Engineering workshops need to move crane-set loads such as machine frames, dies and fabrications between bays that have no rails. We want a trackless, battery-driven flat transfer cart for 5 t. Our handling-equipment works will build about 60 a year and sell them at a middle price.

An operator walks beside the cart and steers it by radio or wired pendant. Loads aren't always set down in the middle. The cart shares its aisles with people, so it must warn them, hold back when someone stands in its way at either end, and stop itself if power fails. A dead cart must be towable. The hall crane lifts the cart for repair with M20 hoist rings, which we stock. The battery must come out without a crane. Use is indoors, dry and dusty.

| Need | Target or limit |
|---|---|
| Rated load | 5,000 kg |
| Off-centre load | 2,500 kg, centred up to 0.6 m from the long centre line and 1.5 m from the deck's middle |
| Usable deck | at least 5.0 x 1.8 m |
| Outside size | at most 6.1 x 2.2 m |
| Deck height | at most 650 mm |
| Own mass | at most 3,600 kg |
| Speed | 0 to 20 m/min, both ways |
| Room to turn round | circle of 9.5 m |
| Floor | dry concrete, friction 0.6 to 0.8, slopes to 2%, height differences of 5 mm |
| Clear above floor | at least 35 mm |
| Stop from full speed, loaded | within 0.5 m |
| Supply | 48 V; 4 h per charge at a mean 1.3 kW |

The designer's answer:

**Turning a long deck in a small circle**

The turning circle decides the layout. I start with a deck of 5,500 x 2,000 mm. With one steered axle, a wheelbase of 3.34 m and 40 degrees of lock, the far corner sweeps about 6.5 m of radius, a 13 m circle. Two fixed drive wheels at different speeds turn the cart about the middle of their own axle. With that axle 1,360 mm from the front end, the far corner sweeps √(1.0² + 4.14²) = 4.26 m, a circle of 8.5 m. So I take two drive wheels, 1,620 mm apart, and two casters 3,340 mm behind them.

I put the cart's own mass at 3,240 kg, with about 19 kN on the drive wheels and 12 kN on the casters. A centred 5 t brings each drive wheel to about 24 kN and each caster to 16 kN.

**Four wheels on an uneven floor**

If all four wheels are fixed to a stiff frame, one can hang over a dip, and a hanging drive wheel can't steer. A levelling beam between the casters cures that, but on a free pivot it passes no tilting moment. The off-centre half load makes 24.5 x 0.6 = 14.7 kN m, which takes 9.1 kN off the far drive wheel and leaves it about 2 kN when the load stands toward the casters. Two polyurethane buffers between beam and frame, 8 kN/mm each, should pass about a third of the moment to the casters. That leaves about 5 kN; the share is an estimate to test.

The buffers mustn't undo the levelling. A 5 mm difference across the casters squeezes one buffer by 1.5 mm and shifts 3.5 kN between casters that carry 6 kN each when empty. So on the empty cart both casters and both drive wheels stay down. The beam stops at 1.5 degrees each way.

The beam has two 20 mm cheeks of S355. With a caster swung outward and 28 kN on it, the cheeks' 95 mm neck carries 28 x 0.37 = 10.4 kN m, about 170 MPa. Box sections between the cheeks take the twist from the casters' trail.

**Frame**

Two S235 box girders, 150 x 250 x 8 mm, run from the front to the beam's pivot. If all 5 t bears at mid-deck, each takes 19.9 kN m, about 50 MPa. Behind the pivot's front plate the beam needs the height, so the girders step down to 100 x 120 x 8. That section along the whole cart would see 200 MPa, too near S235's yield. Channels carry the 10 mm deck out to the side beams. At 60 carts a year, sawn sections and laser-cut plates in a welding jig suit this best. The deck comes in two halves, butt welded.

Four bars tapped M20 sit in the side beams. All four lift the cart from a spreader; two tow it.

**What sizes the drives**

Climbing 2% fully loaded takes about 2.1 kN of rolling resistance and 1.6 kN of slope, little for two wheels. Swinging the loaded casters from rest is harder. I estimate 9 kN m at friction 0.6 and 12 at 0.8. Twin caster wheels keep the scrub down.

A 1.5 kW motor gives 9.55 N m at 1,500 rpm. Through 69.8:1 at 90% this is 600 N m at the wheel, 1,200 at peak. On 300 mm wheels the pair gives 8 kN, or 6.5 kN m of turning moment, and 13 at peak. A 1.1 kW motor would peak at 9.5 and fail on the grippier floor. Speed is 1,500 / 69.8 x 0.942 m = 20.2 m/min.

In a turn on the spot the far corner moves 4.26 / 0.81 = 5.3 times as fast as the wheels, which at full wheel speed would be over 100 m/min. So the logic board must hold that corner to 20 m/min in every turn, which leaves the wheels 20 / 5.3 = 3.8 m/min on the spot. The model doesn't show this limit yet.

With two gear stages and a 17-tooth pinion of module 2.5, the last wheel would be 355 mm across and reach below the floor. Three stages, 21:89, 17:69 and 17:69, fit. At peak the last mesh carries 13.9 kN; over 40 mm of face, module 2.5 and a form factor of 0.30, that is about 460 MPa at the tooth root. So the gears are case-hardened 16MnCr5. The slow shaft puts about 12 kN on one bearing, hence a roller bearing NJ 205. The case is sand-cast iron, hangs on the wheel shaft and is held from turning by a rubber-bushed arm.

The drive shaft is plain ground C45 bar, 50 mm, with sleeves for shoulders. The worst wheel load is 31 kN, if the drive axle takes the whole tilting moment. Spread over the hub, it bends the shaft by 15.5 x (102.5 - 35) = 1,050 N m, about 100 MPa at the keyway. Two spherical roller bearings in ductile iron housings carry it. The cast steel wheel has a bonded polyurethane tread of 95 Shore A.

In the casters, a load of 28 kN at 180 mm of trail tilts the king pin. A thrust roller bearing takes load and tilt together with a taper roller bearing under the top nut.

**Stopping, and moving a dead cart**

Each motor has a spring-applied brake of 16 N m. Together they give 2 x 16 x 69.8 / 0.15 = 14.9 kN, or 1.8 m/s² on 8,240 kg. That stops the cart in about 30 mm, plus the reaction time.

For towing, a knob behind a hand hole in the left skirt screws in a rod by 12 mm in eight turns and swings both brakes' levers. Their forks are open upward, so a drive unit still drops out from below.

A radar at each end watches a field 2.2 m wide and 2 m long and bars travel only its own way, so the cart can back off. Latching stop buttons stand on the left side and at the rear end, within the deck's overhang. A warning lamp with a sounder at each end alerts people nearby. Two force-guided relays cut the contactor and both brakes.

**Battery and wiring**

Four hours at 1.3 kW is 5.2 kWh. Four 12 V lead-acid blocks of 180 Ah hold 8.6 kWh, so a shift uses 60%. Blocks of 120 Ah would be drained to 90% and wear out early. Lithium would save mass that the limit doesn't ask for.

The tray slides out to the right onto a pallet truck once two skirts, one hanger, the plug and two bolts are off. The control box hangs opposite, with both motor controllers. The cables to lamps and radars run in conduit along the left girder, and no cable goes onto the levelling beam.

**Order of work**

The pivot plates are welded to a clevis and bored in line before they enter the frame. The frame is welded, decked and painted. Drive units and casters are built on the bench. The drive units bolt up from below with four M16 bolts in their feet and one at the torque arm. The beam follows, then box, harnesses, battery and skirts.

**Check against the brief**

- Rated load: to be tested with a 6 t proof load; girders, beam and drive shafts stay below yield by hand calculation. Fatigue at the shafts' keyways and the beam's neck, and the deck plate under a load's feet, still need working out.
- Off-centre load: to be tested; about 5 kN should stay on the lightest drive wheel on a level floor. That is enough to drive, but at friction 0.6 it gives only 5 x 0.6 x 1.62 = 4.9 kN m of the 9 or so that swing the casters from rest. So the cart must roll as it begins to steer, and the room this takes has to be worked out.
- Deck and outside size: met, 5.5 x 2.0 m; nothing stands out past the deck.
- Deck height: met, 580 mm.
- Own mass: met by estimate, 3,240 kg; to be weighed.
- Speed: met, 20.2 m/min both ways, set from 0 to 20 by the panel's knob.
- Turning circle: met on the spot, 8.5 m; open where the cart must first roll.
- Floor: 2% met by calculation. 5 mm met by calculation with the cart empty or its load centred; with the off-centre load near the front, missed by these estimates: the lighter caster is left 5.6 - 3.9 - 3.5 = -1.8 kN, so it lifts. The buffers' stiffness must be chosen anew. Steering from rest at friction 0.8 needs 12 of 13 kN m and only for seconds; to be tested. On a grippier floor the cart must roll as it begins to steer.
- Clear above floor: met, 42 mm under the reducers' guard posts.
- Stop: to be tested; about 0.13 m with 0.3 s of reaction.
- Holding back for people at either end: missed close to the corners, which the radars don't see.
- Running time: met on nominal capacity; to be tested.
- Power failure: met, as springs close the brakes without current.
- Towing: to be tested; about 3.7 kN of pull with full load on 2%.
- Lifting: two of the four M20 rings may bear all 3,240 kg, 1,620 kg each; the stocked rings' limit for a pull across the thread has to be checked.
- Battery out without a crane: met, with 138 mm under the tray for a pallet truck.
- Dust: not shown; the brakes need dust rings, which aren't drawn yet.
- Price: not costed.

A weak spot I can't accept: the radars don't watch the long sides, which sweep the floor in a turn, and their 120-degree fans miss the corners close to each end. Before release, more radars must bar every move toward a person there. Their number, places and fields have to be worked out, and which moves each one bars, as a straight run mustn't stop for the operator who walks beside the cart. So do their cables and their inputs on the logic board. The model still lacks these added radars.

Weak spots I accept: the straight, unground gear teeth will be heard. The motors need a special shaft end, so they are ordered ahead.

design.py (build123d, millimetres) builds the pieces and their assembly, and ends with product, the parts list, where each made piece names the folder of its shop programs. Its other words: bodies: what moves as one, the first standing still; joins: how the copies of a body hold; joints: a tree, each at 0 in the pose drawn; stops: copies that meet at the end of a range; couples: gears, screws, belts and cables; followers: pushed along until they touch; rolls: how it runs on the floor; order: each copy with the way it comes from, and how far; show: about six seconds of the product at work; along: threaded on before the wire is fixed; bends: pressed aside as the other moves; carries: the load of its use; yearly: how many are made in a year; spec: the ratings, loads, sizes and flows of such a product; drives: what moves each axis; tools: tool points with their payload; harnesses: wires and cables with their ends, holds and runs, cut to length. Part 1 of 4:

FILE: design.py
"""Trackless battery transfer cart for 5 t: welded deck frame, two geared drive wheels, two casters on a levelling beam."""

import math

from build123d import *


# X runs across the cart, Y along it from the front end, Z up from the floor.
X, Y, Z = Vector(1, 0, 0), Vector(0, 1, 0), Vector(0, 0, 1)
UP = (Align.CENTER, Align.CENTER, Align.MIN)
DOWN = (Align.CENTER, Align.CENTER, Align.MAX)
SIDES = (1, -1)  # right, left
CLEAR = {3: 3.4, 4: 4.5, 5: 5.5, 6: 6.6, 8: 9, 10: 11, 12: 13.5, 16: 18}  # clearance holes by thread
PITCH = {3: 0.5, 4: 0.7, 5: 0.8, 6: 1, 8: 1.25, 10: 1.5, 12: 1.75, 16: 2, 20: 2.5}
HEXAGON = {6: (10, 4, 5.2), 8: (13, 5.3, 6.8), 10: (16, 6.4, 8.4), 12: (18, 7.5, 10.8), 16: (24, 10, 14.8)}  # flats, head, nut
LEAD_IN, CLINCH_HOLE = 0.8, 5.4  # the hole takes a clinch nut M4
PLATE, THICK, SHEET = 10, 20, 2.5
EDGE_BREAK = 0.5  # ground on the cut edges that a hand meets, where a piece is too large to tumble
PRESS, LIGHT_PRESS = 0.06, 0.03  # interference of the output gear and the cups; of the small gears and the drive wheels. Gears and bare wheel cores go on at 160 C
BUSH_PRESS, JOURNAL_PRESS = 0.09, 0.015  # of bushes and caps; of the bearing rings that turn under their load

# Deck and edge beams
DECK_L, DECK_W, DECK_Z, DECK_CORNER = 5500, 2000, 580, 15
LIP = 10  # the deck beyond the skirts
TOP = DECK_Z - PLATE
CHANNEL_H, CHANNEL_W, WALL = 120, 50, 8
BAND_Z = TOP - CHANNEL_H
INSET = LIP + SHEET
FRAME_X = DECK_W / 2 - INSET  # tips of the side beams' flanges
BACK_X, BACK_Y = FRAME_X - CHANNEL_W, INSET + CHANNEL_W  # backs of the side and end beams
LUG_Y, LUG_W, STIFFENER_Y = 1170, 40, 4950
LUG_THREAD = 20  # for swivel hoist rings M20, which stand clear of the deck's edge: the cart is towed by two, and lifted by four from a spreader

# Girders and cross members
GIRDER_X, GIRDER_W, GIRDER_H, GIRDER_R = 400, 150, 250, 16
GIRDER_IN, GIRDER_OUT, GIRDER_Z = GIRDER_X - GIRDER_W / 2, GIRDER_X + GIRDER_W / 2, TOP - GIRDER_H
TAIL_W = 100
TAIL_X, TAIL_OUT = GIRDER_IN + TAIL_W / 2, GIRDER_IN + TAIL_W
FENDER, FENDER_Z = (150, 100, 400), 42  # steel posts before and behind each reducer, which reach lower than its iron case
VENT_D, VENT_AT = 8, 300
STATIONS = (600, 2100, 2700, 3300, 3900, 4450, 4950)
CABLE_X, CABLE_Z, CABLE_HOLE, CABLE_WINDOW = -280, TOP - CHANNEL_H / 2, 25, 50
TAB_L, TIE_HOLE, TIE_HOLES = 80, 10, (32, 58)
FRONT_TABS, REAR_TABS, OUTER_TABS, OUTER_WAY = (1800, 1360, 900, 350), (4150, 4700, 5150), (2450, 3350), (-520, 335)
CONDUIT_D, GROMMET_D, GROMMET_BORE, GROMMET_LIP = 14, 28, 18, 2.5
CABLE_BAR_YS, CABLE_BAR_L, CABLE_BAR_W = (2060, 3700), 1240, 30

# Skirts
SKIRT_Z, SKIRT_TOP, SEAM, SCREW_EDGE, SEAM_SCREW, SKIRT_HOLE = 130, BAND_Z + WALL, 2, 20, 16, 7.5
SCREW_ROWS = (SKIRT_Z + SCREW_EDGE, SKIRT_TOP - SCREW_EDGE)
SIDE_SEAMS, SIDE_COLUMNS, END_COLUMN = (1010, 3110), (535, 1630, 2250, 3705, 4300, 4895), 480
HANGER, SEAM_HANGER, HANGER_WALL, HANGER_HOLE = 40, 60, 6, 25
STUB_L, STUB_BOLTS = 48, (-12, 10)  # the rear seam's hangers unbolt, so that battery tray and box cover come out sideways
VENT_Z, VENT_R, VENT_SLIT, VENT_BRIDGE = 288, 105, 4, 10  # wheel vent: centre, outer arc, slit, bridges
VENT_EYE, VENT_ARC, VENT_TOP, VENT_W, VENT_SHOULDER, VENT_BOX = 48, (62, 82), 76, 240, 36, (60, 28)
WINDOW_X, WINDOW_R = 145, 6
LAMP_WINDOW, LAMP_SILL = (92, 62), 269
SENSOR_WINDOW, SENSOR_SILL = (70, 32), 275
LABEL_H, LABEL_T, LABEL_SCREWS, LABEL_DROP = 26, 1.5, 44, 16
SHELF_DROP, SHELF_FOOT, SHELF_DEPTH = 2, 28, 80
LAMP_D, LAMP_BASE, LAMP_DOME, LAMP_SCREWS = 68, 36, 74, 44
LAMP_AT, LAMP_SHELF = (-56, 42), (-80, 40)  # the lamp's base on its shelf; the shelf's two ends
SENSOR, SENSOR_H, SENSOR_SCREWS, SENSOR_AT, SENSOR_SHELF = 50, 18, 40, (0, 38), (-36, 36)
SOCKET_L, LAMP_SOCKET_Z, RADOME = 10, 22, (40, 14, 12)
STOP_X, STOP_Z, STOP_WINDOW = 740, 300, 90  # rear stop button
POCKET_DEPTH, POCKET_W, POCKET_FOOT, POCKET_SCREWS = 30, 105, 24, (135, 80)  # the mushroom stands 9 proud of the panel, under the deck's lip
BAY_Y, BAY_W, BAY_H = 3405, 400, 230  # opening of the control bay

# Wheels
WHEEL_D, WHEEL_W, TREAD_T, TREAD_EDGE, BOND = 300, 140, 22, 6, 0.05
AXLE_Z, CORE_D = WHEEL_D / 2, WHEEL_D - 2 * TREAD_T
RIM_T, WEB_T, HUB_D, CORE_FILLET = 16, 26, 112, 10
DRAFT = 1.5
AXLE_Y, WHEEL_X = 1360, 810
GUARD_Y, GUARD_L, GUARD_Z = 1340, 140, 55

# Drive wheel set, measured inward along the shaft from the wheel's middle
SHAFT_D, SHAFT_TAIL = 50, 49.96  # bar ground to k6; sleeves stand for shoulders, as the shaft is too long for the lathe
WHEEL_BORE = SHAFT_D - LIGHT_PRESS
HOLLOW_BORE = SHAFT_D + 0.04  # the output gear's grip closes the hollow shaft by 0.04
SHAFT_KEY = (14, 9, 5.5, 3.8)  # DIN 6885: width, height, depth in shaft and hub
SHAFT_KEY_L, SLEEVE_D, SLIP = 110, 70, 0.1
ROLLER, ROLLER_RACE = (50, 110, 27), 99  # spherical roller bearing 21310
WHEEL_SEAL = (70, 90, 10)
HOUSING_AT, HOUSING_W, HOUSING_R, HOUSING_H, HOUSING_SEAT, FLOAT = 100, 48, 75, 150, 35, 1
FOOT_L, FOOT_T, FOOT_BOLTS, SPOT_D, SPOT = 260, 25, 210, 34, 2
HOUSING_WINDOW, HOUSING_WINDOW_AT, CAST_FILLET = (96, 40), 101, 12
COVER_D, COVER_T, COVER_PCD, COVER_BORE, COVER_DOME, COVER_THREAD = 146, 10, 128, 98, 5, 18
ROLLER_AT = HOUSING_AT + HOUSING_W / 2 - HOUSING_SEAT
ROLLER_END = ROLLER_AT + ROLLER[2]
END_PLATE_D, END_PLATE_T, END_THREAD, DRAW = 64, 8, 26, 1
NIPPLE_AT = ROLLER_AT + ROLLER[2] / 2 - HOUSING_AT
PAD_L, PAD_IN, PAD_OUT, PAD_Z = 400, 25, 45, AXLE_Z + HOUSING_H
PAD_XS = (WHEEL_X - HOUSING_AT, WHEEL_X + HOUSING_AT - FLOAT)
BRACKET_GAP, BRACKET_HOLE, SHEAR_BLOCK, SHEAR_PLAY = 340, 100, 20, 0.5

# Shaft-mounted reducer; z = 0 is the joint of case and cover, +x leads to the motor
REDUCER_AT, END_PLAY = 288, 0.4
STAGE_1, STAGE_2, STAGE_3 = (1.5, 21, 89), (2, 17, 69), (2.5, 17, 69)  # module, pinion, wheel; straight teeth
RATIOS = [wheel / pinion for _, pinion, wheel in (STAGE_1, STAGE_2, STAGE_3)]
CENTRES = [m * (pinion + wheel) / 2 for m, pinion, wheel in (STAGE_1, STAGE_2, STAGE_3)]
SLOW_X, FAST_X, MOTOR_X = CENTRES[2], sum(CENTRES[1:]), sum(CENTRES)
PRESSURE_ANGLE, BACKLASH = 20, 0.1
FACE_1, FACE_2, FACE_3, OVERLAP = (-22, -4), (-54, -28), (-100, -60), 2  # the wheels' faces; pinions are wider
CASE_DEPTH, CASE_WALL, CASE_FLANGE, CORNER_FILLET = 105, 8, 14, 2
ROOM = ((0, 95), (235, 73))  # the two circles that bound the gear room at the joint
CASE_H, CASE_END, CASE_CORNER = 212, 382, 35
CASE_SCREWS = [(x, s * y) for x, y in ((-80, 80), (110, 97), (225, 97), (360, 82)) for s in SIDES]
CASE_DOWELS, DOWEL = ((-60, 94), (338, -94)), (8, 20)
DOWEL_SLOT = (10, 8.02)  # the first dowel locates the cover; the second only clocks it, in a slot that points at the first
DOWEL_LINE = Vector(CASE_DOWELS[1]) - Vector(CASE_DOWELS[0])
PINION_BALL, OUTPUT_BALL, OUTPUT_SEAL = (25, 52, 15), (65, 100, 18), (65, 85, 10)  # 6205, 6013
ROLLER_TRACK, ROLLER_RIB = 31.5, (34.7, 3)  # NJ 205, of the 6205's size: the slow shaft puts 12 kN on it at peak torque, and it bears 27
RACEWAY, RELIEF = 3, (42, 1.5)  # the balls' groove in the inner rings; room under these in the blind seats
PINION_BOSS, OUTPUT_BOSS = (72, 22), (124, 31)  # diameter, height
LID_T, LID_PAD, LID_HOLE, LID_THREAD, LID_SPOT = 12, 26, 60, 16, 2
SCREW_SPOT, PLUG_SPOT = 15, 24
PLUGS = ((62, 76), (62, -76))  # drain and breather change places, as the reducer is turned over for the other side
LEVEL_PLUG = (-82, 0)  # level with the shafts: the gears are too slow to splash, so the bearings dip in the oil
GEAR_SEAT, SPACER_D, SLOW_COLLAR, FAST_BODY, FAST_SHOULDER = 28, 32, 35, 27, 10
GEAR_KEY, SLOW_KEY_L, FAST_KEY_L = (8, 7, 4, 3.3), 22, 14  # DIN 6885
HOLLOW_SEAT, HOLLOW_BODY, HOLLOW_COLLAR, HOLLOW_KEY_L, HOLLOW_ENDS = 68, 71, 76, 36, (-138, 33)
SHAFT_END = REDUCER_AT + HOLLOW_ENDS[1]
ARM_BOLTS, ARM_EYE, ARM_R, ARM_PAD = ((355, 40), (355, -40)), 450, 38, (48, 130)
ARM_BUSH = (16.5, 26, 40, 30)  # bore, inner sleeve, outside, length
ARM_BORE = ARM_BUSH[2] - BUSH_PRESS
ANCHOR_W, ANCHOR_LAP, ANCHOR_SPACER_D = 80, 120, 32

# Motor with IEC flange FF165 and a gear motor's short shaft end for the pinion, and its brake; z = 0 is the flange's face
MOTOR_FLANGE, MOTOR_FLANGE_T, MOTOR_PCD, MOTOR_SPIGOT, MOTOR_RECESS = 200, 12, 165, 130, 4
MOTOR_D, MOTOR_L, MOTOR_SHIELD, MOTOR_FINS = 144, 230, 24, 24
STATOR_D, STATOR_BORE, STACK, AIR_GAP, WINDING = 128, 78, (66, 176), 1, 24
MOTOR_SHAFT, PINION_SEAT, PINION_KEY, BRAKE_SHAFT, BRAKE_KEY, MOTOR_KEY_L = 24, 14, (5, 5, 3, 2.3), 20, (6, 6, 3.5, 2.8), 16
LARGE_WASHER = (6.6, 22, 2)  # ISO 7094 M6
MOTOR_BOX, MOTOR_BOX_AT, POWER_SOCKET_AT, HALL_SOCKET_AT, SOCKET_X = (40, 70, 110), (90, 0, 140), 115, 170, 125
MOTOR_NM, MOTOR_RPM, EFFICIENCY = 9.55, 1500, 0.9
BRAKE_D, BRAKE_L, BRAKE_PCD, BRAKE_DISC, BRAKE_PLATE, BRAKE_GAP, BRAKE_HUB, BRAKE_SLEEVE = 128, 48.4, 112, 9, 7, 0.2, (34, 20), 10
BRAKE_SOCKET_AT, BRAKE_FLANGE = 40, 8  # the steel flange is the disc's second friction face
BRAKE_AT = MOTOR_L + BRAKE_FLANGE

# Hand release: eight turns of a knob behind the left skirt screw a rod inward, whose nuts swing both brakes' levers
LEVER_AT, LEVER_L, LEVER_LEAN, LEVER_W, LEVER_T, LEVER_SLOT, LEVER_PLAY = 25, 165, 30, 28, 6, 12, 1
YOKE, YOKE_PIN = (66, 80), (5, 8)  # radii; diameter, depth in the magnet
RELEASE_Y = AXLE_Y + MOTOR_X + LEVER_L * math.sin(math.radians(LEVER_LEAN))
RELEASE_Z = AXLE_Z + LEVER_L * math.cos(math.radians(LEVER_LEAN))
RELEASE_L, RELEASE_TRAVEL, RELEASE_WINDOW, GUIDE_L, GUIDE_HOLE = 1300, 12, 100, 240, -95
STEADY_L, STEADY_HOLE = 120, -35  # a steady on the right girder carries the rod's far end and keeps it down in the levers' forks
KNOB_D, KNOB_H, KNOB_HUB, KNOB_THREAD = 50, 32, (22, 16), 18

# Levelling beam
CASTER_Y, CASTER_X, TRAIL = 4700, 635, 180
PIVOT_Z, PIVOT_D, PIVOT_PLAY, PIVOT_GAP, PIVOT_NOSE, PIVOT_LOW = 330, 60, 0.06, 190, 160, 272
PIVOT_FACE = PIVOT_GAP / 2 + THICK
GIRDER_END, TAIL_START = CASTER_Y - PIVOT_FACE, CASTER_Y - PIVOT_GAP / 2
BEAM_HUB_D, BEAM_HUB_L, BUSH_D, BUSH_L, BUSH_FLANGE = 100, 180, 72, 55, (98, 4.5)
PIVOT_TIE_X, PIVOT_TIE_H = 150, 100  # two ties make the pivot plates a clevis, which is bored in line before it is welded into the frame
CHEEK_GAP, CHEEK_LOW, CHEEK_TOP, CHEEK_HIGH, CHEEK_KNEE = 110, 250, 439, 520, (455, 345)
CHEEK_RISE, CHEEK_TIP = (440, 490), 40
WELD_PLAY, WELD_LAND = 0.5, 10
BEAM_PLATE = (600, 170)
SPINE_H, SPINE_ENDS = 60, (60, 530)  # box sections between the cheeks take the twist of the casters' trail
BUFFER, BUFFER_STUD = (80, 40), (8, 10)  # they pass a third of a one-sided load's moment to the casters, so that the far drive wheel keeps its grip
STOP_CORNER = Vector(TAIL_OUT - GIRDER_R, BAND_Z + GIRDER_R - PIVOT_Z)  # the cheeks stop on the tail girders' outer corners
ROCK = round(math.degrees(math.acos((CHEEK_TOP + GIRDER_R - PIVOT_Z) / STOP_CORNER.length) - math.atan2(STOP_CORNER.X, STOP_CORNER.Y)), 2)
PIN_HEAD, PIN_TAIL, KEEPER_SLOT, KEEPER, KEEPER_BOLTS = 22, 5, 8, (120, 44), 80
GREASE_WAY, GREASE_OUT, NIPPLE_THREAD = 5, 32, 10

# Casters, with heights above the floor. To swing them at rest under 5 t takes 9 kN m on a floor of friction 0.6, and 12 at 0.8;
# the drives give 6.5 kN m without end and 13 for the seconds that this lasts
TWIN_W, TWIN_PITCH, SWIVELLED = 70, 76, 30
FORK_GAP, FORK_R, FORK_TOP = 2 * TWIN_PITCH, 45, (-70, 120)  # welded 0.4 wider; the axle's nut draws the legs in
CROWN_Z, CROWN_W, CROWN_ENDS, CROWN_R = 314, 212, (-90, 135), 20
KING_Z, KING_BOLTS = CROWN_Z + THICK, 6
KING_SPIGOT, KING_FLANGE, KING_PILOT, KING_NECK, KING_PCD, KING_TOP = (55, 16), (160, 10), 18, 64, 90, 411  # the pilot seats the thrust bearing's washer and guides its cage
THRUST, SWIVEL_TAPER, SWIVEL_SEAL = (120, 155, 25), (50, 90, 21.75, 20, 17), (160, 180, 8)  # 81124, 30210
THRUST_WASHER, THRUST_ROLLER, THRUST_CAGE = 7, 11, (8, 17)
THRUST_Z = KING_Z + KING_FLANGE[1]
HEAD_D, HEAD_NECK, HEAD_BORE, HEAD_RECESS, HEAD_SHOULDER, HEAD_TOP = 196, 130, 80, 8, 375, 418
CASTER_PLATE, CASTER_BOLTS, CASTER_PLATE_Z, CASTER_PLATE_R = (200, 250), (150, 200), 382, 15
SEAT_Z = CASTER_PLATE_Z + THICK
CAP_D, CAP_T, CAP_SPIGOT = 100, 7, 6
KING_NUT, AXLE_NUT, FINE = (50, 70, 11), (40, 58, 9), 1.5  # KM10, KM8 and their pitch
HUB_BALL, HUB_SHOULDER, HUB_BORE = (40, 80, 18), 15, 72  # 6208-2RS C3: greased for life, and needs no setting
AXLE_HEAD, AXLE_FLATS, AXLE_TIP, DISTANCE_D, RUNNING = (58, 14), 50, 13, 48, 0.02

# Battery: a drawer behind the right skirts, which stands on two rails; a pallet truck goes under it between them
BATTERY, BATTERY_X, BATTERY_Y, BATTERY_PLAY = (530, 210, 215), 715, 3000, 4
POLE_X, POLE_Y, POLE_D, POLE_H, POLE_THREAD, LUG_ROOM = -215, 55, 18, 5, 12, 3
POLE_FUSE, POLE_FUSE_BOLT = (30, 24, 16), 58
POLE_COVER, POLE_COVER_SCREWS = (410, 360, 3), (-140, 140)
PAD_STRIP, PAD_MARGIN, SIDE_PAD_Z = (18, 3), 20, 60  # foam strip that takes up the play, squeezed by a third
RAIL, RAIL_L, RAIL_PLAY = 80, 540, 3
TRAY_T, TRAY_Z, TRAY_W, TRAY_L, TRAY_H, TRAY_SLOT = 4, SKIRT_Z + WALL, 2 * BATTERY[1] + BATTERY_PLAY, 1140, 100, (300, 30)
RAIL_Y, TRAY_BOLT_X = TRAY_L / 2 + RAIL_PLAY + WALL, 160
BATTERY_TOP = TRAY_Z + TRAY_T + BATTERY[2]
CLAMP_XS, CLAMP_BAR, ROD_L, ROD_LIFT = (-BATTERY[1] / 2, BATTERY[1] / 2), (30, 20), 245, 5
CLAMP_RODS, CLAMP_TIES = 2 * BATTERY[0] + BATTERY_PLAY + CLAMP_BAR[0], (330, 470)

# Control box; u runs along its back wall toward the front, v up, d out of the wall
BOX_X, BOX_Y, BOX_L, BOX_H, BOX_D, BOX_LIP = -715, 2950, 1300, 280, 205, 24
BOX_Z = BAND_Z - THICK - BOX_H / 2
BOX_FRONT, BOX_END = BOX_D - SHEET, BOX_L / 2 + SHEET
BOX_POST_L, BOX_POST_V = BOX_H - 2 * BOX_LIP - WELD_PLAY, -WELD_PLAY / 2  # posts and mullion stand on the lower lip, and the upper weld fills the play; both are ground flush
BOX_RAIL_Y, BOX_RAIL_L, BOX_BOLTS, BOX_RAILS = STATIONS[2], 1240, (-200, 580), (75, 160)  # bolts: u; rails: d
PANEL_EDGE, LIP_SCREW, GASKET_T = -250, 126, 2  # panel and cover lie on the foam strip, squeezed by a third
PANEL_SPAN, DOOR_SPAN = (-BOX_L / 2, PANEL_EDGE, 3), (PANEL_EDGE, BOX_L / 2, 7)  # from, to, screws along a lip
CONTROLLER, CONTACTOR, BUS_BAR, MAIN_FUSE = (190, 110, 44), (100, 50, 60), (170, 34, 22), (130, 40, 22)  # foot, width, height
CONVERTER, RECEIVER = (120, 64, 32), (130, 64, 36)
DEVICE_FOOT, DEVICE_EAR, POST_H = 4, 16, 8
ON_WALL = {"Motor controller": (CONTROLLER, ((390, 66), (390, -66))), "Contactor": (CONTACTOR, ((130, -60),)), "Minus bar": (BUS_BAR, ((-130, -108),)),
           "Main fuse": (MAIN_FUSE, ((-150, -25),)), "Charge fuse": (MAIN_FUSE, ((-150, 26),)),  # both behind the cover, which carries no wires
           "Converter": (CONVERTER, ((-400, 45),)), "Radio receiver": (RECEIVER, ((-158, 90),))}
BOARD, BOARD_AT, BOARD_T, BOARD_HOLE, STANDOFF = (190, 120), (70, 50), 1.6, 3.2, (4.2, 12)
BOARD_SCREWS = [(x, y) for x in (-89, 0, 89) for y in (-54, 54)] + [(-89, 0), (89, 0)]
BUTTON_D, PANEL_PLAY = 22, 0.3  # IEC 60947-5-1
COLLAR_D, COLLAR_BORE, COLLAR_H = 64, 56, 36  # it brings the mushroom 9 proud of the skirt
ON_PANEL = {"Stop button": (COLLAR_BORE, (-320, 65)), "Reset button": (BUTTON_D, (-390, 65)), "Key switch": (BUTTON_D, (-460, 65)), "Battery meter": (52, (-560, 65)),
            "Pendant socket": (20, (-320, -10)), "Isolator": (BUTTON_D, (-420, -55)), "Charge socket": (40, (-560, -55)), "Aerial": (10, (-300, -85)),
            "Mode switch": (BUTTON_D, (-490, 0)), "Speed knob": (BUTTON_D, (-400, 12)), "Control fuse": (16, (-595, 2))}
NUTTED = ("Battery meter", "Pendant socket", "Charge socket", "Aerial", "Speed knob", "Control fuse")
BIG_GLAND, SMALL_GLAND, LEAD_GLAND = (32, 40, 27), (20, 24, CONDUIT_D), (20, 24, 9.6)  # thread, flats, bore as tightened
DRIVE_GLANDS, LEAD_GLANDS, WALL_GLANDS = ((66, 70), (-66, 70)), ((-30, 40), (-108, 40)), ((225, 118), (-65, 118))  # v and d; u and v
GLAND_THREAD, GLAND_H, LOCK_NUT_T = 11, 28, 5
BUTTON_NECK, BUTTON_DEPTH, METER_DEPTH, PENDANT_DEPTH, CHARGE_DEPTH, ISOLATOR_DEPTH, AERIAL_DEPTH = 14, 47, 40, 16, 36, 44, 16
PHASE_POSTS, SUPPLY_POSTS = ((62, 30), (62, 0), (62, -30)), ((-62, -2), (-62, -34))  # U, V, W; plus, minus
HALL_INPUT, COMMAND_INPUT = (22, 34, 18), (-50, 34, 18)  # sockets: u, v, width
CONTACTOR_POSTS, COIL_INPUT = ((-22, -8), (22, -8)), (0, 14, 18)
BUS_POSTS, FUSE_POSTS, ISOLATOR_POSTS = ((-54, 0), (-18, 0), (18, 0), (54, 0)), ((-31, 0), (31, 0)), (-18, 18)
CONVERTER_IN, CONVERTER_OUT, RECEIVER_OUT, RECEIVER_AERIAL = (-34, 0, 14), (34, 0, 14), (38, 0, 36), (-38, 0, 8)
KNOB_DEPTH, FUSE_DEPTH, CONTACT_PITCH = 30, 42, 24


# Sketches and features that several pieces share


def steps(z, *lengths):
    """The corners (radius, z) of a stepped diameter that starts at z; each length is (diameter, z of its end)."""
    corners = []
    for d, end in lengths:
        corners += [(d / 2, z), (d / 2, end)]
        z = end
    return corners


def half_section(outside, inside=None, edge=LEAD_IN):
    """Half the section of a turned piece, with a lead-in on every outside corner."""
    corners = outside + (inside or [(0, outside[0][1]), (0, outside[-1][1])])[::-1]
    corners, outline = [Vector(c) for c in corners], []
    for before, here, after in zip(corners[-1:] + corners, corners, corners[1:] + corners[:1]):
        a, b = here - before, after - here
        size = min(edge, 0.4 * a.length, 0.4 * b.length)
        outline += [here - a.normalized() * size, here + b.normalized() * size] if here.X > 0 and a.cross(b).Z > 0 and size > 0.15 else [here]
    with BuildSketch(Plane.XZ) as sketch:
        Polygon(*outline, align=None)
    return sketch.sketch


def sleeve(bore, d, length, edge=0.5):
    with BuildPart() as ring:
        revolve(half_section(steps(0, (d, length)), steps(0, (bore, length)), edge), Axis.Z)
    return ring.part


def seat(d, depth):
    """The room of a bored seat below z = 0, with its lead-in."""
    with BuildPart() as room:
        Cylinder(d / 2, depth, align=DOWN)
        Cone(d / 2, d / 2 + LEAD_IN, LEAD_IN, align=DOWN)
    return room.part


def tooth_gaps(module, teeth, z):
    """All that lies outside the teeth of an involute gear that has a tooth on +x."""
    angle = math.radians(PRESSURE_ANGLE)
    pitch = module * teeth / 2
    base, root, tip = pitch * math.cos(angle), pitch - 1.25 * module, pitch + 1.1 * module
    start = max(base, root)
    radii = [start + (tip - start) * share for share in (0, 0.15, 0.4, 0.7, 1)]

    def flank(tooth, r, side):
        roll = math.acos(base / max(r, base))
        half_tooth = (math.pi * module / 2 - BACKLASH) / (2 * pitch) + math.tan(angle) - angle - math.tan(roll) + roll
        return Vector(r, 0).rotate(Axis.Z, 360 * tooth / teeth + side * math.degrees(half_tooth))

    edges = []
    for k in range(teeth):
        edges += [Edge.make_spline([flank(k, r, side) for r in radii]) for side in SIDES]
        edges += [Edge.make_line(flank(k, root, side), flank(k, start, side)) for side in SIDES if start > root]
        edges += [Edge.make_line(flank(k, tip, -1), flank(k, tip, 1)), Edge.make_line(flank(k, root, 1), flank(k + 1, root, -1))]
    with BuildSketch(Plane.XY.offset(z)) as gaps:
        add(Face(Wire.make_circle(tip + module), [Wire(edges)]))
    return gaps.sketch


def hub_keyway(bore, key, z):
    with BuildSketch(Plane.XY.offset(z)) as way:
        Rectangle(bore / 2 + key[3], key[0], align=(Align.MIN, Align.CENTER))
    return way.sketch


def key_seat(d, key, length, z, side=1):
    """The floor of a shaft's keyway, on its +x or -x side."""
    with BuildSketch(Plane((side * (d / 2 - key[2]), 0, z), x_dir=Z, z_dir=X * side)) as floor:
        SlotOverall(length, key[0])
    return floor.sketch


def channel(length):
    with BuildPart() as beam:
        with BuildSketch():
            Rectangle(CHANNEL_H, CHANNEL_W, align=(Align.CENTER, Align.MIN))
            with Locations((0, WALL)):
                Rectangle(CHANNEL_H - 2 * WALL, CHANNEL_W, align=(Align.CENTER, Align.MIN), mode=Mode.SUBTRACT)
        extrude(amount=length / 2, both=True)
    return beam.part


def box_section(width, height, length, vented=False):
    with BuildPart() as tube:
        with BuildSketch():
            RectangleRounded(width, height, GIRDER_R)
            RectangleRounded(width - 2 * WALL, height - 2 * WALL, GIRDER_R - WALL, mode=Mode.SUBTRACT)
        extrude(amount=length)
        if vented:
            with Locations(Plane((0, height / 2, VENT_AT), z_dir=Y)):
                Hole(VENT_D / 2, 2 * WALL)
    return tube.part


def angle_hanger(leg, holes_x, holes_y=()):
    with BuildPart() as hanger:
        with BuildSketch(Plane.XY.offset(SKIRT_Z)):
            Rectangle(leg, HANGER_WALL, align=Align.MIN)
            Rectangle(HANGER_WALL, HANGER, align=Align.MIN)
        extrude(amount=BAND_Z - SKIRT_Z)
        with Locations(*[Plane((x, 0, z), z_dir=-Y) for x in holes_x for z in SCREW_ROWS], *[Plane((0, y, z), z_dir=-X) for y in holes_y for z in SCREW_ROWS]):
            Hole(6 / 2, HANGER_WALL)  # M6
    return hanger.part


def flat_bar(length, width, thickness, hole=0, holes=()):
    with BuildPart() as bar:
        Box(length, width, thickness, align=UP)
        if holes:
            with Locations(*[(x, 0, thickness) for x in holes]):
                Hole(hole / 2)
    return bar.part


def open_edges(part):
    """The cut edges on both faces of a plate or both ends of a section, without the screw holes."""
    return [edge for edge in part.edges().filter_by(Plane.XY) if not edge.is_closed or edge.radius > SKIRT_HOLE]


def mirrored(*half):
    return [(-x, y) for x, y in half[::-1]] + list(half)


def folded(plane, thickness, corners):
    """The section of a sheet whose middle runs through the corners, bent square at an inside radius of one thickness."""
    corners = [Vector(c) for c in corners]
    normals = [Z.cross(b - a).normalized() * (thickness / 2) for a, b in zip(corners, corners[1:])]
    shifts = [normals[0], *[a + b for a, b in zip(normals, normals[1:])], normals[-1]]
    with BuildSketch(plane) as section:
        Polygon(*[c - s for c, s in zip(corners, shifts)], *[c + s for c, s in zip(corners, shifts)][::-1], align=None)
        for k in range(1, len(corners) - 1):
            inward = shifts[k] * math.copysign(1, normals[k - 1].cross(normals[k]).Z)
            for point, radius in ((corners[k] + inward, thickness), (corners[k] - inward, 2 * thickness)):
                fillet(section.vertices().sort_by_distance(point)[0], radius)
    return section.sketch


# Frame


def make_deck_plate():
    # Half the deck, as the laser's table is too short for the whole; the halves are butt welded and ground flush
    with BuildPart() as deck:
        with BuildSketch() as outline:
            Rectangle(DECK_L / 2, DECK_W, align=(Align.MIN, Align.CENTER))
            fillet(outline.vertices().group_by(Axis.X)[-1], DECK_CORNER)
        extrude(amount=PLATE)
        chamfer(deck.edges().filter_by(Plane.XY).filter_by(lambda e: e.center().X > EDGE_BREAK), EDGE_BREAK)  # all but the seam
    return deck.part


def make_side_beam():
    with BuildPart() as beam:
        add(channel(DECK_L - 2 * INSET))
        chamfer(open_edges(beam.part), EDGE_BREAK)
    return beam.part


def make_end_beam():
    return channel(2 * BACK_X)


def make_outrigger():
    return channel(BACK_X - GIRDER_OUT)


def make_tail_outrigger():
    return channel(BACK_X - TAIL_OUT)


def make_cross_member():
    with BuildPart() as member:
        add(channel(2 * GIRDER_IN))
        with Locations(Plane((0, 0, CABLE_X), z_dir=-Y)):
            Hole(CABLE_HOLE / 2, WALL)
    return member.part


def make_girder():
    return box_section(GIRDER_W, GIRDER_H, GIRDER_END - BACK_Y, vented=True)


def make_tail_girder():
    return box_section(TAIL_W, CHANNEL_H, DECK_L - BACK_Y - TAIL_START, vented=True)


def make_girder_cap():
    return flat_bar(GIRDER_W, GIRDER_H - CHANNEL_H, TRAY_T)


def make_axle_web():
    with BuildPart() as web:
        with BuildSketch():
            with Locations((0, GIRDER_Z + GIRDER_H / 2)):
                Rectangle(2 * GIRDER_IN, GIRDER_H)
            with Locations((CABLE_X, CABLE_Z)):
                Circle(CABLE_WINDOW / 2, mode=Mode.SUBTRACT)
        extrude(amount=THICK)
    return web.part


def make_axle_bracket():
    toe = PAD_XS[1] + PAD_OUT
    with BuildPart() as bracket:
        with BuildSketch():
            Polygon((GIRDER_OUT, GIRDER_Z), (toe, GIRDER_Z), (toe, BAND_Z), (BACK_X, BAND_Z), (BACK_X, TOP), (GIRDER_OUT, TOP), align=None)
            with Locations(((GIRDER_OUT + BACK_X) / 2, BAND_Z)):
                Circle(BRACKET_HOLE / 2, mode=Mode.SUBTRACT)
        extrude(amount=THICK)
    return bracket.part


def make_bearing_pad():
    with BuildPart() as pad:
        with Locations(((PAD_OUT - PAD_IN) / 2, 0)):
            Box(PAD_IN + PAD_OUT, PAD_L, THICK, align=UP)
        with GridLocations(0, FOOT_BOLTS, 1, 2):
            Hole(16 / 2)  # M16
    return pad.part


def make_shear_block():
    return flat_bar(HOUSING_W, SHEAR_BLOCK, SHEAR_BLOCK)


def make_wheel_guard():
    with BuildPart() as guard:
        with BuildSketch() as outline:
            Rectangle(GUARD_L, GIRDER_Z + WELD_LAND - GUARD_Z, align=Align.MIN)
            fillet(outline.vertices(), PLATE / 2)
        extrude(amount=PLATE)
        chamfer(open_edges(guard.part), EDGE_BREAK)
    return guard.part


def make_reducer_guard():
    return box_section(*FENDER)


def make_torque_anchor():
    with BuildPart() as anchor:
        with BuildSketch():
            Rectangle(ANCHOR_W, GIRDER_Z + ANCHOR_LAP - AXLE_Z, align=(Align.CENTER, Align.MIN))
            Circle(ANCHOR_W / 2)
        extrude(amount=THICK)
        Hole(16 / 2)  # M16
    return anchor.part


def make_lifting_lug():
    return flat_bar(CHANNEL_H - 2 * WALL, LUG_W, LUG_W, LUG_THREAD, [0])


def make_beam_stiffener():
    return flat_bar(CHANNEL_W - WALL, CHANNEL_H - 2 * WALL, PLATE)


def pivot_plate(*flank):
    """A plate across the girders that carries one end of the levelling pin; flank: the corners of its right edge, upward."""
    right = [(PIVOT_NOSE, PIVOT_LOW), *flank]
    with BuildPart() as plate:
        with BuildSketch():
            Polygon(*mirrored(*right), align=None)
            with Locations((CABLE_X, CABLE_Z)):
                Circle(CABLE_WINDOW / 2, mode=Mode.SUBTRACT)
        extrude(amount=THICK)
        with Locations((0, PIVOT_Z, THICK)):
            CounterSinkHole(PIVOT_D / 2, PIVOT_D / 2 + LEAD_IN, counter_sink_angle=90)
    return plate.part


def make_front_pivot_plate():
    return pivot_plate((GIRDER_IN - WELD_LAND, GIRDER_Z), (GIRDER_OUT + WELD_LAND, GIRDER_Z), (GIRDER_OUT + WELD_LAND, TOP))


KEEPER_Z = PIVOT_Z + PIVOT_D / 2 - KEEPER_SLOT + KEEPER[1] / 2


def make_rear_pivot_plate():
    with BuildPart() as plate:
        add(pivot_plate((TAIL_OUT, BAND_Z - PIVOT_NOSE / 2), (TAIL_OUT, BAND_Z), (GIRDER_IN, BAND_Z), (GIRDER_IN, TOP)))
        with Locations((0, KEEPER_Z)), GridLocations(KEEPER_BOLTS, 0, 2, 1):
            Hole(12 / 2)  # M12
    return plate.part


def make_pivot_tie():
    return flat_bar(PIVOT_GAP, PIVOT_TIE_H, THICK)


def make_release_guide():
    return flat_bar(GUIDE_L, HANGER, THICK, 10, [GUIDE_HOLE])  # M10


def make_release_steady():
    return flat_bar(STEADY_L, HANGER, THICK, CLEAR[12], [STEADY_HOLE])  # wide of the rod, as both bars are welded on ready drilled


def make_hanger():
    return angle_hanger(HANGER, [HANGER_HOLE])


def make_seam_hanger():
    return angle_hanger(SEAM_HANGER, [SEAM_HANGER / 2 + s * SEAM_SCREW for s in SIDES])


def make_service_hanger():
    with BuildPart() as hanger:
        add(make_seam_hanger())
        with Locations(*[Plane((0, HANGER_HOLE, BAND_Z - STUB_L / 2 + z), z_dir=-X) for z in STUB_BOLTS]):
            Hole(CLEAR[8] / 2, HANGER_WALL)
    return hanger.part


def make_hanger_stub():
    return flat_bar(STUB_L, HANGER, THICK, 8, STUB_BOLTS)  # M8


def make_corner_hanger():
    return angle_hanger(HANGER, [HANGER_HOLE], [HANGER_HOLE])


def make_tray_rail():
    """It has a hole at each end, so that it serves before and behind the tray."""
    with BuildPart() as rail:
        with BuildSketch(Plane.YZ):
            Rectangle(RAIL, WALL, align=Align.MIN)
            Rectangle(WALL, RAIL, align=Align.MIN)
        extrude(amount=RAIL_L / 2, both=True)
        with Locations(*[(s * TRAY_BOLT_X, RAIL_Y - CLAMP_RODS / 2) for s in SIDES]):
            Hole(CLEAR[10] / 2)
    return rail.part


def make_tray_post():
    return flat_bar(BAND_Z - SKIRT_Z, HANGER, THICK)


def make_box_rail():
    return flat_bar(BOX_RAIL_L, HANGER, THICK, 8, [BOX_Y - u - BOX_RAIL_Y for u in BOX_BOLTS])  # M8


def make_cable_tab():
    with BuildPart() as tab:
        with BuildSketch(Plane.XZ):
            Rectangle(TAB_L, HANGER_WALL, align=Align.MIN)
            Rectangle(HANGER_WALL, HANGER, align=Align.MIN)
        extrude(amount=HANGER / 2, both=True)
        with Locations(*[(x, 0) for x in TIE_HOLES]):
            Hole(TIE_HOLE / 2)
    return tab.part


def make_cable_bar():
    return flat_bar(CABLE_BAR_L, CABLE_BAR_W, PLATE)


# Skirts


def wheel_vent():
    """Slots in the skirt beside each wheel; bridges hold the fields between them."""
    with BuildSketch() as vent:
        for inset, mode in ((0, Mode.ADD), (VENT_SLIT, Mode.SUBTRACT)):
            r, w = VENT_R - inset, VENT_W / 2 - inset
            with BuildLine():
                neck = [(r, 0), (r, VENT_SHOULDER / 2 + inset / 2), (w, VENT_SHOULDER + inset / 2), (w, VENT_TOP - inset)]
                Polyline(*neck, *[(-x, y) for x, y in neck[::-1]])
                ThreePointArc((-r, 0), (0, -r), (r, 0))
            make_face(mode=mode)
        with PolarLocations(VENT_R, 3, 180, 180, endpoint=True):
            Rectangle(4 * VENT_SLIT, VENT_BRIDGE, mode=Mode.SUBTRACT)
        with Locations((0, VENT_TOP)):
            Rectangle(VENT_BOX[0] + 2 * VENT_BRIDGE, 4 * VENT_SLIT, mode=Mode.SUBTRACT)
            Rectangle(*VENT_BOX, align=(Align.CENTER, Align.MAX))
        Circle(VENT_EYE / 2)
    with BuildSketch() as slots:
        Circle(VENT_ARC[1])
        Circle(VENT_ARC[0], mode=Mode.SUBTRACT)
        Rectangle(VENT_W, VENT_W, align=(Align.CENTER, Align.MIN), mode=Mode.SUBTRACT)
        Rectangle(VENT_BRIDGE, VENT_W, mode=Mode.SUBTRACT)
        add(vent.sketch)
    return slots.sketch


SIDE_SCREWS = (INSET + HANGER_HOLE, *SIDE_COLUMNS, *[y + s * SEAM_SCREW for y in SIDE_SEAMS for s in SIDES], DECK_L - INSET - HANGER_HOLE)
END_SCREWS = (SEAM_SCREW, END_COLUMN, FRAME_X - HANGER_HOLE)
SKIRT_SPANS = ((INSET, SIDE_SEAMS[0] - SEAM / 2), (SIDE_SEAMS[0] + SEAM / 2, SIDE_SEAMS[1] - SEAM / 2), (SIDE_SEAMS[1] + SEAM / 2, DECK_L - INSET))


def side_skirt(span, vent=None, bay=None, hand_hole=None):
    start, end = span
    with BuildPart() as skirt:
        with BuildSketch():
            with Locations((0, SKIRT_Z)):
                RectangleRounded(end - start, SKIRT_TOP - SKIRT_Z, SEAM, align=Align.MIN)
            with Locations(*[(y - start, z) for y in SIDE_SCREWS if start < y < end for z in SCREW_ROWS]):
                Circle(SKIRT_HOLE / 2, mode=Mode.SUBTRACT)
            if bay:
                with Locations((bay - start, BOX_Z)):
                    RectangleRounded(BAY_W, BAY_H, 2 * WINDOW_R, mode=Mode.SUBTRACT)
            if hand_hole:
                with Locations((hand_hole - start, RELEASE_Z)):
                    Circle(RELEASE_WINDOW / 2, mode=Mode.SUBTRACT)
        extrude(amount=SHEET)
        if vent:
            extrude(Pos(vent - start, VENT_Z) * wheel_vent(), SHEET, both=True, mode=Mode.SUBTRACT)
        chamfer(open_edges(skirt.part), EDGE_BREAK)
    return skirt.part


def make_front_skirt():
    return side_skirt(SKIRT_SPANS[0])


def make_middle_skirt():
    return side_skirt(SKIRT_SPANS[1], AXLE_Y)


def make_release_skirt():
    return side_skirt(SKIRT_SPANS[1], AXLE_Y, hand_hole=RELEASE_Y)  # the left middle skirt, with a hand hole at the release knob


def make_rear_skirt():
    return side_skirt(SKIRT_SPANS[2], CASTER_Y)


def make_control_skirt():
    return side_skirt(SKIRT_SPANS[2], CASTER_Y, BAY_Y)


def end_panel(side, window, sill, stop=None):
    with BuildPart() as panel:
        with BuildSketch():
            with Locations((side * (DECK_W / 2 - LIP + SEAM / 2) / 2, (SKIRT_Z + SKIRT_TOP) / 2)):
                RectangleRounded(DECK_W / 2 - LIP - SEAM / 2, SKIRT_TOP - SKIRT_Z, SEAM)
            with Locations(*[(side * x, z) for x in END_SCREWS for z in SCREW_ROWS]):
                Circle(SKIRT_HOLE / 2, mode=Mode.SUBTRACT)
            with Locations((side * WINDOW_X, sill + window[1] / 2)):
                RectangleRounded(*window, WINDOW_R, mode=Mode.SUBTRACT)
            with Locations((side * WINDOW_X, sill - LABEL_DROP)), GridLocations(LABEL_SCREWS, 0, 2, 1):
                Circle(CLEAR[4] / 2, mode=Mode.SUBTRACT)
            if stop:
                with Locations(stop):
                    RectangleRounded(STOP_WINDOW, STOP_WINDOW, WINDOW_R, mode=Mode.SUBTRACT)
                    with GridLocations(*POCKET_SCREWS, 2, 2):
                        Circle(CLEAR[4] / 2, mode=Mode.SUBTRACT)
        extrude(amount=SHEET)
        chamfer(open_edges(panel.part), EDGE_BREAK)
    return panel.part


def make_lamp_panel():
    return end_panel(1, LAMP_WINDOW, LAMP_SILL)


def make_sensor_panel():
    return end_panel(-1, SENSOR_WINDOW, SENSOR_SILL)


def make_stop_panel():
    return end_panel(1, LAMP_WINDOW, LAMP_SILL, (STOP_X, STOP_Z))


def label_plate(window):
    with BuildPart() as plate:
        with BuildSketch():
            RectangleRounded(window[0] - 2 * SEAM, LABEL_H, SEAM, align=(Align.CENTER, Align.MAX))
            with Locations((0, -LABEL_DROP)), GridLocations(LABEL_SCREWS, 0, 2, 1):
                Circle(CLEAR[4] / 2, mode=Mode.SUBTRACT)
        extrude(amount=LABEL_T)
    return plate.part


def make_lamp_plate():
    return label_plate(LAMP_WINDOW)


def make_sensor_plate():
    return label_plate(SENSOR_WINDOW)


SHELF_FOLD = [(SHEET / 2, -SHELF_FOOT), (SHEET / 2, -SHEET / 2), (SHELF_DEPTH, -SHEET / 2)]


def shelf(ends, hole, holes):
    """An angle behind a window; z = 0 is its top, y = 0 the panel's back."""
    with BuildPart() as bracket:
        extrude(folded(Plane.YZ.offset(ends[0]), SHEET, SHELF_FOLD), ends[1] - ends[0], dir=X)
        with Locations(*[Plane((s * LABEL_SCREWS / 2, 0, SHELF_DROP - LABEL_DROP), z_dir=-Y) for s in SIDES]):
            Hole(CLINCH_HOLE / 2, SHEET)
        with Locations(*holes):
            Hole(hole / 2, SHEET)
    return bracket.part


LAMP_HOLES = [(LAMP_AT[0], LAMP_AT[1] + s * LAMP_SCREWS / 2) for s in SIDES]
SENSOR_HOLES = [(SENSOR_AT[0] + s * SENSOR_SCREWS / 2, SENSOR_AT[1] + s * SENSOR_SCREWS / 2) for s in SIDES]


def make_lamp_shelf():
    return shelf(LAMP_SHELF, CLEAR[4], LAMP_HOLES)


def make_sensor_shelf():
    return shelf(SENSOR_SHELF, CLINCH_HOLE, SENSOR_HOLES)


POCKET_FOLD = mirrored((POCKET_W / 2, SHEET / 2 - POCKET_DEPTH), (POCKET_W / 2, -SHEET / 2), (POCKET_W / 2 + POCKET_FOOT, -SHEET / 2))


def make_stop_pocket():
    """A hat section that sets the rear stop button back behind the panel; z = 0 is the panel's back."""
    with BuildPart() as pocket:
        extrude(folded(Plane.XZ, SHEET, POCKET_FOLD), POCKET_W / 2, both=True)
        Hole((BUTTON_D + PANEL_PLAY) / 2)
        with GridLocations(*POCKET_SCREWS, 2, 2):
            Hole(CLINCH_HOLE / 2)
    return pocket.part


# Wheels


def wheel_blank(width, stock=0):
    """The cast wheel: hub, web and rim, with stock on all that is turned."""
    half, lean = width / 2 + stock, math.tan(math.radians(2 * DRAFT))
    hub, rim = HUB_D / 2, CORE_D / 2 - RIM_T
    deep = (width - WEB_T) / 2
    with BuildPart() as wheel:
        Cylinder(CORE_D / 2 + stock, 2 * half)
        with BuildSketch(Plane.XZ) as dish:
            Polygon((hub - stock * lean, half), (hub + deep * lean, WEB_T / 2), (rim - deep * lean, WEB_T / 2), (rim + stock * lean, half), align=None)
            fillet(dish.vertices().group_by(Axis.Y)[0], CORE_FILLET)
            mirror(about=Plane.XZ)
        revolve(axis=Axis.Z, mode=Mode.SUBTRACT)
    return wheel.part


def make_drive_wheel_core():
    with BuildPart() as core:
        add(wheel_blank(WHEEL_W))
        Hole(WHEEL_BORE / 2)
        chamfer(core.edges().filter_by(GeomType.CIRCLE).filter_by(lambda e: abs(e.radius - WHEEL_BORE / 2) < 0.01), LEAD_IN)
        extrude(hub_keyway(WHEEL_BORE, SHAFT_KEY, 0), WHEEL_W / 2, both=True, mode=Mode.SUBTRACT)
    return core.part


def make_caster_wheel_core():
    with BuildPart() as core:
        add(wheel_blank(TWIN_W))
        with Locations(*[Plane((0, 0, s * TWIN_W / 2), z_dir=Z * s) for s in SIDES]):
            CounterBoreHole(HUB_BORE / 2, (HUB_BALL[1] - LIGHT_PRESS) / 2, TWIN_W / 2 - HUB_SHOULDER)
        chamfer(core.edges().filter_by(GeomType.CIRCLE).filter_by(lambda e: abs(e.radius - HUB_BALL[1] / 2) < PRESS and abs(e.center().Z) > HUB_SHOULDER + 1), LEAD_IN)
    return core.part


def tread(width):
    with BuildPart() as ring:  # polyurethane of 95 Shore A: a drive tread bears 31 kN, a pair of caster treads 28
        Cylinder(WHEEL_D / 2, width)
        fillet(ring.edges().filter_by(GeomType.CIRCLE), TREAD_EDGE)
        Hole(CORE_D / 2 + BOND)
    return ring.part


def make_drive_tread():
    return tread(WHEEL_W)


def make_caster_tread():
    return tread(TWIN_W)


# Drive wheel set

REDUCER_KEY_AT = REDUCER_AT + sum(HOLLOW_ENDS) / 2
SHAFT_KEYS = (0, REDUCER_KEY_AT)


def make_drive_shaft():
    with BuildPart() as shaft:
        revolve(half_section(steps(-ROLLER_END, (SHAFT_D + JOURNAL_PRESS, ROLLER_END), (SHAFT_TAIL, SHAFT_END - DRAW)), edge=0.5), Axis.Z)
        for z in SHAFT_KEYS:
            extrude(key_seat(SHAFT_D, SHAFT_KEY, SHAFT_KEY_L, z), SHAFT_KEY[1], mode=Mode.SUBTRACT)
        with Locations((0, 0, SHAFT_END - DRAW), (0, 0, -ROLLER_END)):
            Hole(12 / 2, END_THREAD)  # M12
            Hole(10.2 / 2, END_THREAD + 3 * PITCH[12])
    return shaft.part


def make_hub_sleeve():
    return sleeve(SHAFT_D + SLIP, SLEEVE_D, ROLLER_AT - WHEEL_W / 2)


def make_reducer_sleeve():
    return sleeve(SHAFT_D + SLIP, SLEEVE_D, REDUCER_AT + HOLLOW_ENDS[0] - ROLLER_END)


def make_end_plate():
    return sleeve(CLEAR[12], END_PLATE_D, END_PLATE_T)


def housing_blank(stock=0):
    """The cast bearing housing, parted at z = 0, with stock on its foot and on the cover's side."""
    with BuildPart() as housing:
        with BuildSketch() as outline:
            Circle(HOUSING_R)
            Rectangle(2 * HOUSING_R, HOUSING_H - SPOT, align=(Align.CENTER, Align.MIN))
            with Locations((0, HOUSING_H - FOOT_T - SPOT)):
                Rectangle(FOOT_L + 2 * (stock + 1), FOOT_T + SPOT + stock + 1, align=(Align.CENTER, Align.MIN))
            fillet(outline.vertices().filter_by(lambda v: abs(abs(v.X) - HOUSING_R) < 0.01 and v.Y > HOUSING_R), CAST_FILLET)
            with Locations((0, HOUSING_WINDOW_AT)):
                RectangleRounded(*HOUSING_WINDOW, CAST_FILLET, mode=Mode.SUBTRACT)
        extrude(amount=HOUSING_W / 2 + stock, taper=DRAFT)
        mirror(about=Plane.XY)
        if stock:
            split(bisect_by=Plane.XY.offset(-HOUSING_W / 2))
    return housing.part

def make_bearing_housing():
    with BuildPart() as housing:
        add(housing_blank())
        with Locations((0, HOUSING_H)):
            Box(FOOT_L, 2 * HOUSING_H, 2 * HOUSING_W, align=(Align.CENTER, Align.MAX, Align.CENTER), mode=Mode.INTERSECT)  # the milled foot
        with Locations((0, 0, HOUSING_W / 2)):
            Hole(WHEEL_SEAL[1] / 2)
            add(seat(ROLLER[1], HOUSING_SEAT), mode=Mode.SUBTRACT)
            with PolarLocations(COVER_PCD / 2, 4, 45):
                Hole(8 / 2, COVER_THREAD)  # M8
                Hole(6.8 / 2, COVER_THREAD + 3 * PITCH[8])
        with Locations(*[Plane((s * FOOT_BOLTS / 2, HOUSING_H - FOOT_T, 0), z_dir=-Y) for s in SIDES]):
            Cylinder(SPOT_D / 2, 2 * SPOT, align=UP, mode=Mode.SUBTRACT)
            Hole(CLEAR[16] / 2, FOOT_T)
        with Locations(Plane((HOUSING_R, 0, NIPPLE_AT), z_dir=X)):
            Hole(6 / 2, NIPPLE_THREAD)  # M6
            Hole(GREASE_WAY / 2, HOUSING_R / 2)
    return housing.part


def make_blind_cover():
    """Its short spigot leaves the outer bearing room to float."""
    spigot = HOUSING_SEAT - ROLLER[2] - 2 * FLOAT
    with BuildPart() as cover:
        revolve(half_section(steps(-spigot, (ROLLER[1] - SLIP, 0), (COVER_D, COVER_T), (ROLLER[1], COVER_T + COVER_DOME)), steps(-spigot, (COVER_BORE, COVER_T), (0, COVER_T + COVER_DOME))), Axis.Z)
        with PolarLocations(COVER_PCD / 2, 4, 45):
            Hole(CLEAR[8] / 2)
    return cover.part


def make_seal_cover():
    """Its spigot locates the inner bearing."""
    spigot = HOUSING_SEAT - ROLLER[2] - SLIP
    with BuildPart() as cover:
        revolve(half_section(steps(-spigot, (ROLLER[1] - SLIP, 0), (COVER_D, COVER_T)), steps(-spigot, (COVER_BORE, -3), (SLEEVE_D + 6, 0), (WHEEL_SEAL[1], COVER_T))), Axis.Z)
        with PolarLocations(COVER_PCD / 2, 4, 45):
            Hole(CLEAR[8] / 2)
    return cover.part


# Reducer


def gear_room(grow, z):
    (x0, r0), (x1, r1) = [(x, r + grow) for x, r in ROOM]
    slope = math.degrees(math.acos((r0 - r1) / (x1 - x0)))
    a, b, c, d = [Vector(x, 0) + Vector(r, 0).rotate(Axis.Z, s * slope) for x, r, s in ((x0, r0, 1), (x0, r0, -1), (x1, r1, -1), (x1, r1, 1))]
    with BuildSketch(Plane((0, 0, z), x_dir=X, z_dir=-Z)) as room:
        with BuildLine():
            ThreePointArc(a, (x0 - r0, 0), b)
            Line(b, c)
            ThreePointArc(c, (x1 + r1, 0), d)
            Line(d, a)
        make_face()
    return room.sketch


def case_flange(way):
    with BuildSketch(Plane(((CASE_END - CASE_H / 2) / 2, 0, 0), x_dir=X, z_dir=Z * way)) as flange:
        RectangleRounded(CASE_END + CASE_H / 2, CASE_H, CASE_CORNER)
    return flange.sketch


def cast_boss(d, height):
    with BuildPart() as boss:
        Cone(d / 2 + height * math.tan(math.radians(2 * DRAFT)), d / 2, height, align=UP)
    return boss.part


def boss_feet(casting):
    return [edge for face in casting.faces().filter_by(Plane.XY) for foot in face.inner_wires() for edge in foot.edges()]


def case_room():
    with BuildPart() as room:
        extrude(gear_room(0, 0), CASE_DEPTH, taper=DRAFT)
        fillet(room.edges().group_by(Axis.Z)[0], CASE_WALL / 2)
    return room.part


def case_blank(stock=0):
    """The cast case below its joint face, with stock on the torque arm's pad."""
    floor = Plane((0, 0, -CASE_DEPTH), x_dir=X, z_dir=-Z)
    with BuildPart() as case:
        extrude(gear_room(CASE_WALL - 0.5, 0), CASE_DEPTH + CASE_WALL, taper=DRAFT)
        fillet(case.edges().group_by(Axis.Z)[0], CASE_WALL + 2)
        extrude(case_flange(-1), CASE_FLANGE, taper=DRAFT)
        with BuildSketch(Plane((ARM_BOLTS[0][0], 0, -CASE_FLANGE), x_dir=X, z_dir=-Z)):
            RectangleRounded(*ARM_PAD, CAST_FILLET)
        extrude(amount=SPOT + stock, taper=2 * DRAFT)
        with Locations(floor):
            add(cast_boss(*OUTPUT_BOSS))
            with Locations((SLOW_X, 0), (FAST_X, 0)):
                add(cast_boss(*PINION_BOSS))
        fillet(boss_feet(case.part), CORNER_FILLET)
        add(case_room(), mode=Mode.SUBTRACT)
    return case.part


def make_reducer_case():
    with BuildPart() as case:
        add(case_blank())
        with Locations((0, 0, -CASE_DEPTH)):
            Hole(OUTPUT_SEAL[1] / 2)
            add(seat(OUTPUT_BALL[1], OUTPUT_BALL[2]), mode=Mode.SUBTRACT)
            with Locations((SLOW_X, 0), (FAST_X, 0)):
                add(seat(PINION_BALL[1], PINION_BALL[2]), mode=Mode.SUBTRACT)
                Hole(RELIEF[0] / 2, PINION_BALL[2] + RELIEF[1])
        with Locations(*CASE_SCREWS, *CASE_DOWELS):
            Hole(8 / 2)  # M8, and reamed for the dowels
        with Locations(*ARM_BOLTS):
            Hole(12 / 2)  # M12
    return case.part


def cover_blank(stock=0):
    """The cast cover above its joint face, with stock on the motor's pad."""
    with BuildPart() as cover:
        extrude(case_flange(1), LID_T + LID_SPOT, taper=DRAFT)
        add(cast_boss(*OUTPUT_BOSS))
        with Locations((SLOW_X, 0), (FAST_X, 0)):
            add(cast_boss(*PINION_BOSS))
        with Locations((MOTOR_X, 0)):
            add(cast_boss(MOTOR_FLANGE, LID_PAD + stock))
        fillet(boss_feet(cover.part), CORNER_FILLET)
    return cover.part


def make_reducer_cover():
    with BuildPart() as cover:
        add(cover_blank())
        with Locations(Plane((0, 0, 0), x_dir=X, z_dir=-Z)):
            Hole(OUTPUT_SEAL[1] / 2)
            add(seat(OUTPUT_BALL[1], OUTPUT_BALL[2] + END_PLAY), mode=Mode.SUBTRACT)
            with Locations((SLOW_X, 0), (FAST_X, 0)):
                add(seat(PINION_BALL[1], PINION_BALL[2] + END_PLAY), mode=Mode.SUBTRACT)
                Hole(RELIEF[0] / 2, PINION_BALL[2] + RELIEF[1])
        with Locations((MOTOR_X, 0, LID_PAD)):  # IEC flange FF165
            Hole(LID_HOLE / 2)
            add(seat(MOTOR_SPIGOT + SLIP, MOTOR_RECESS), mode=Mode.SUBTRACT)
            with PolarLocations(MOTOR_PCD / 2, 4, 45):
                Hole(10 / 2, LID_THREAD)  # M10
                Hole(8.5 / 2, LID_THREAD + 3 * PITCH[10])
        with Locations(*[(x, y, LID_T + LID_SPOT) for x, y in CASE_SCREWS]):
            CounterBoreHole(CLEAR[8] / 2, SCREW_SPOT / 2, LID_SPOT)
        with Locations(*[(x, y, LID_T + LID_SPOT) for x, y in (*PLUGS, LEVEL_PLUG)]):
            CounterBoreHole(16 / 2, PLUG_SPOT / 2, LID_SPOT)  # M16 x 1.5
        with Locations(CASE_DOWELS[0]):
            Hole(DOWEL[0] / 2)
        with BuildSketch(Plane(CASE_DOWELS[1], x_dir=DOWEL_LINE, z_dir=Z)):
            SlotOverall(*DOWEL_SLOT)
        extrude(amount=LID_T + LID_SPOT, mode=Mode.SUBTRACT)
    return cover.part


def gear(module, teeth, face, bore, key):
    with BuildPart() as wheel:
        revolve(half_section(steps(face[0], (module * (teeth + 2), face[1])), steps(face[0], (bore, face[1])), 0.5), Axis.Z)
        extrude(hub_keyway(bore, key, face[0]), face[1] - face[0], mode=Mode.SUBTRACT)
        extrude(tooth_gaps(module, teeth, face[0]), face[1] - face[0], dir=Z, mode=Mode.SUBTRACT)
    return wheel.part


PINION_1, PINION_2, PINION_3 = (FACE_1[0] - OVERLAP, FACE_1[1] + OVERLAP), (FACE_2[0] - OVERLAP, FACE_1[0]), (FACE_3[0] - OVERLAP, FACE_3[1] + OVERLAP)


def make_motor_pinion():
    return gear(STAGE_1[0], STAGE_1[1], PINION_1, PINION_SEAT - JOURNAL_PRESS, PINION_KEY)


def make_first_gear():
    return gear(STAGE_1[0], STAGE_1[2], FACE_1, GEAR_SEAT, GEAR_KEY)


def make_second_gear():
    return gear(STAGE_2[0], STAGE_2[2], FACE_2, GEAR_SEAT, GEAR_KEY)


def make_output_gear():
    return gear(STAGE_3[0], STAGE_3[2], FACE_3, HOLLOW_SEAT, SHAFT_KEY)


def pinion_shaft(stage, teeth, body, collar, wheel, key_length):
    """A shaft with the pinion of one stage cut on it, and a keyed seat for the wheel of the stage before."""
    journal, width = PINION_BALL[0] + JOURNAL_PRESS, PINION_BALL[2]
    with BuildPart() as shaft:
        revolve(half_section(steps(-CASE_DEPTH - width, (journal, -CASE_DEPTH), *body, (stage[0] * (stage[1] + 2), teeth[1]), *collar,
                                   (GEAR_SEAT + LIGHT_PRESS, wheel[1] - 0.5), (journal, width)), edge=0.5), Axis.Z)
        extrude(tooth_gaps(stage[0], stage[1], teeth[0]), teeth[1] - teeth[0], dir=Z, mode=Mode.SUBTRACT)
        extrude(key_seat(GEAR_SEAT, GEAR_KEY, key_length, sum(wheel) / 2), GEAR_KEY[1], mode=Mode.SUBTRACT)
    return shaft.part


def make_fast_pinion_shaft():
    return pinion_shaft(STAGE_2, PINION_2, [(SPACER_D, FAST_SHOULDER - CASE_DEPTH), (FAST_BODY, PINION_2[0])], [], FACE_1, FAST_KEY_L)
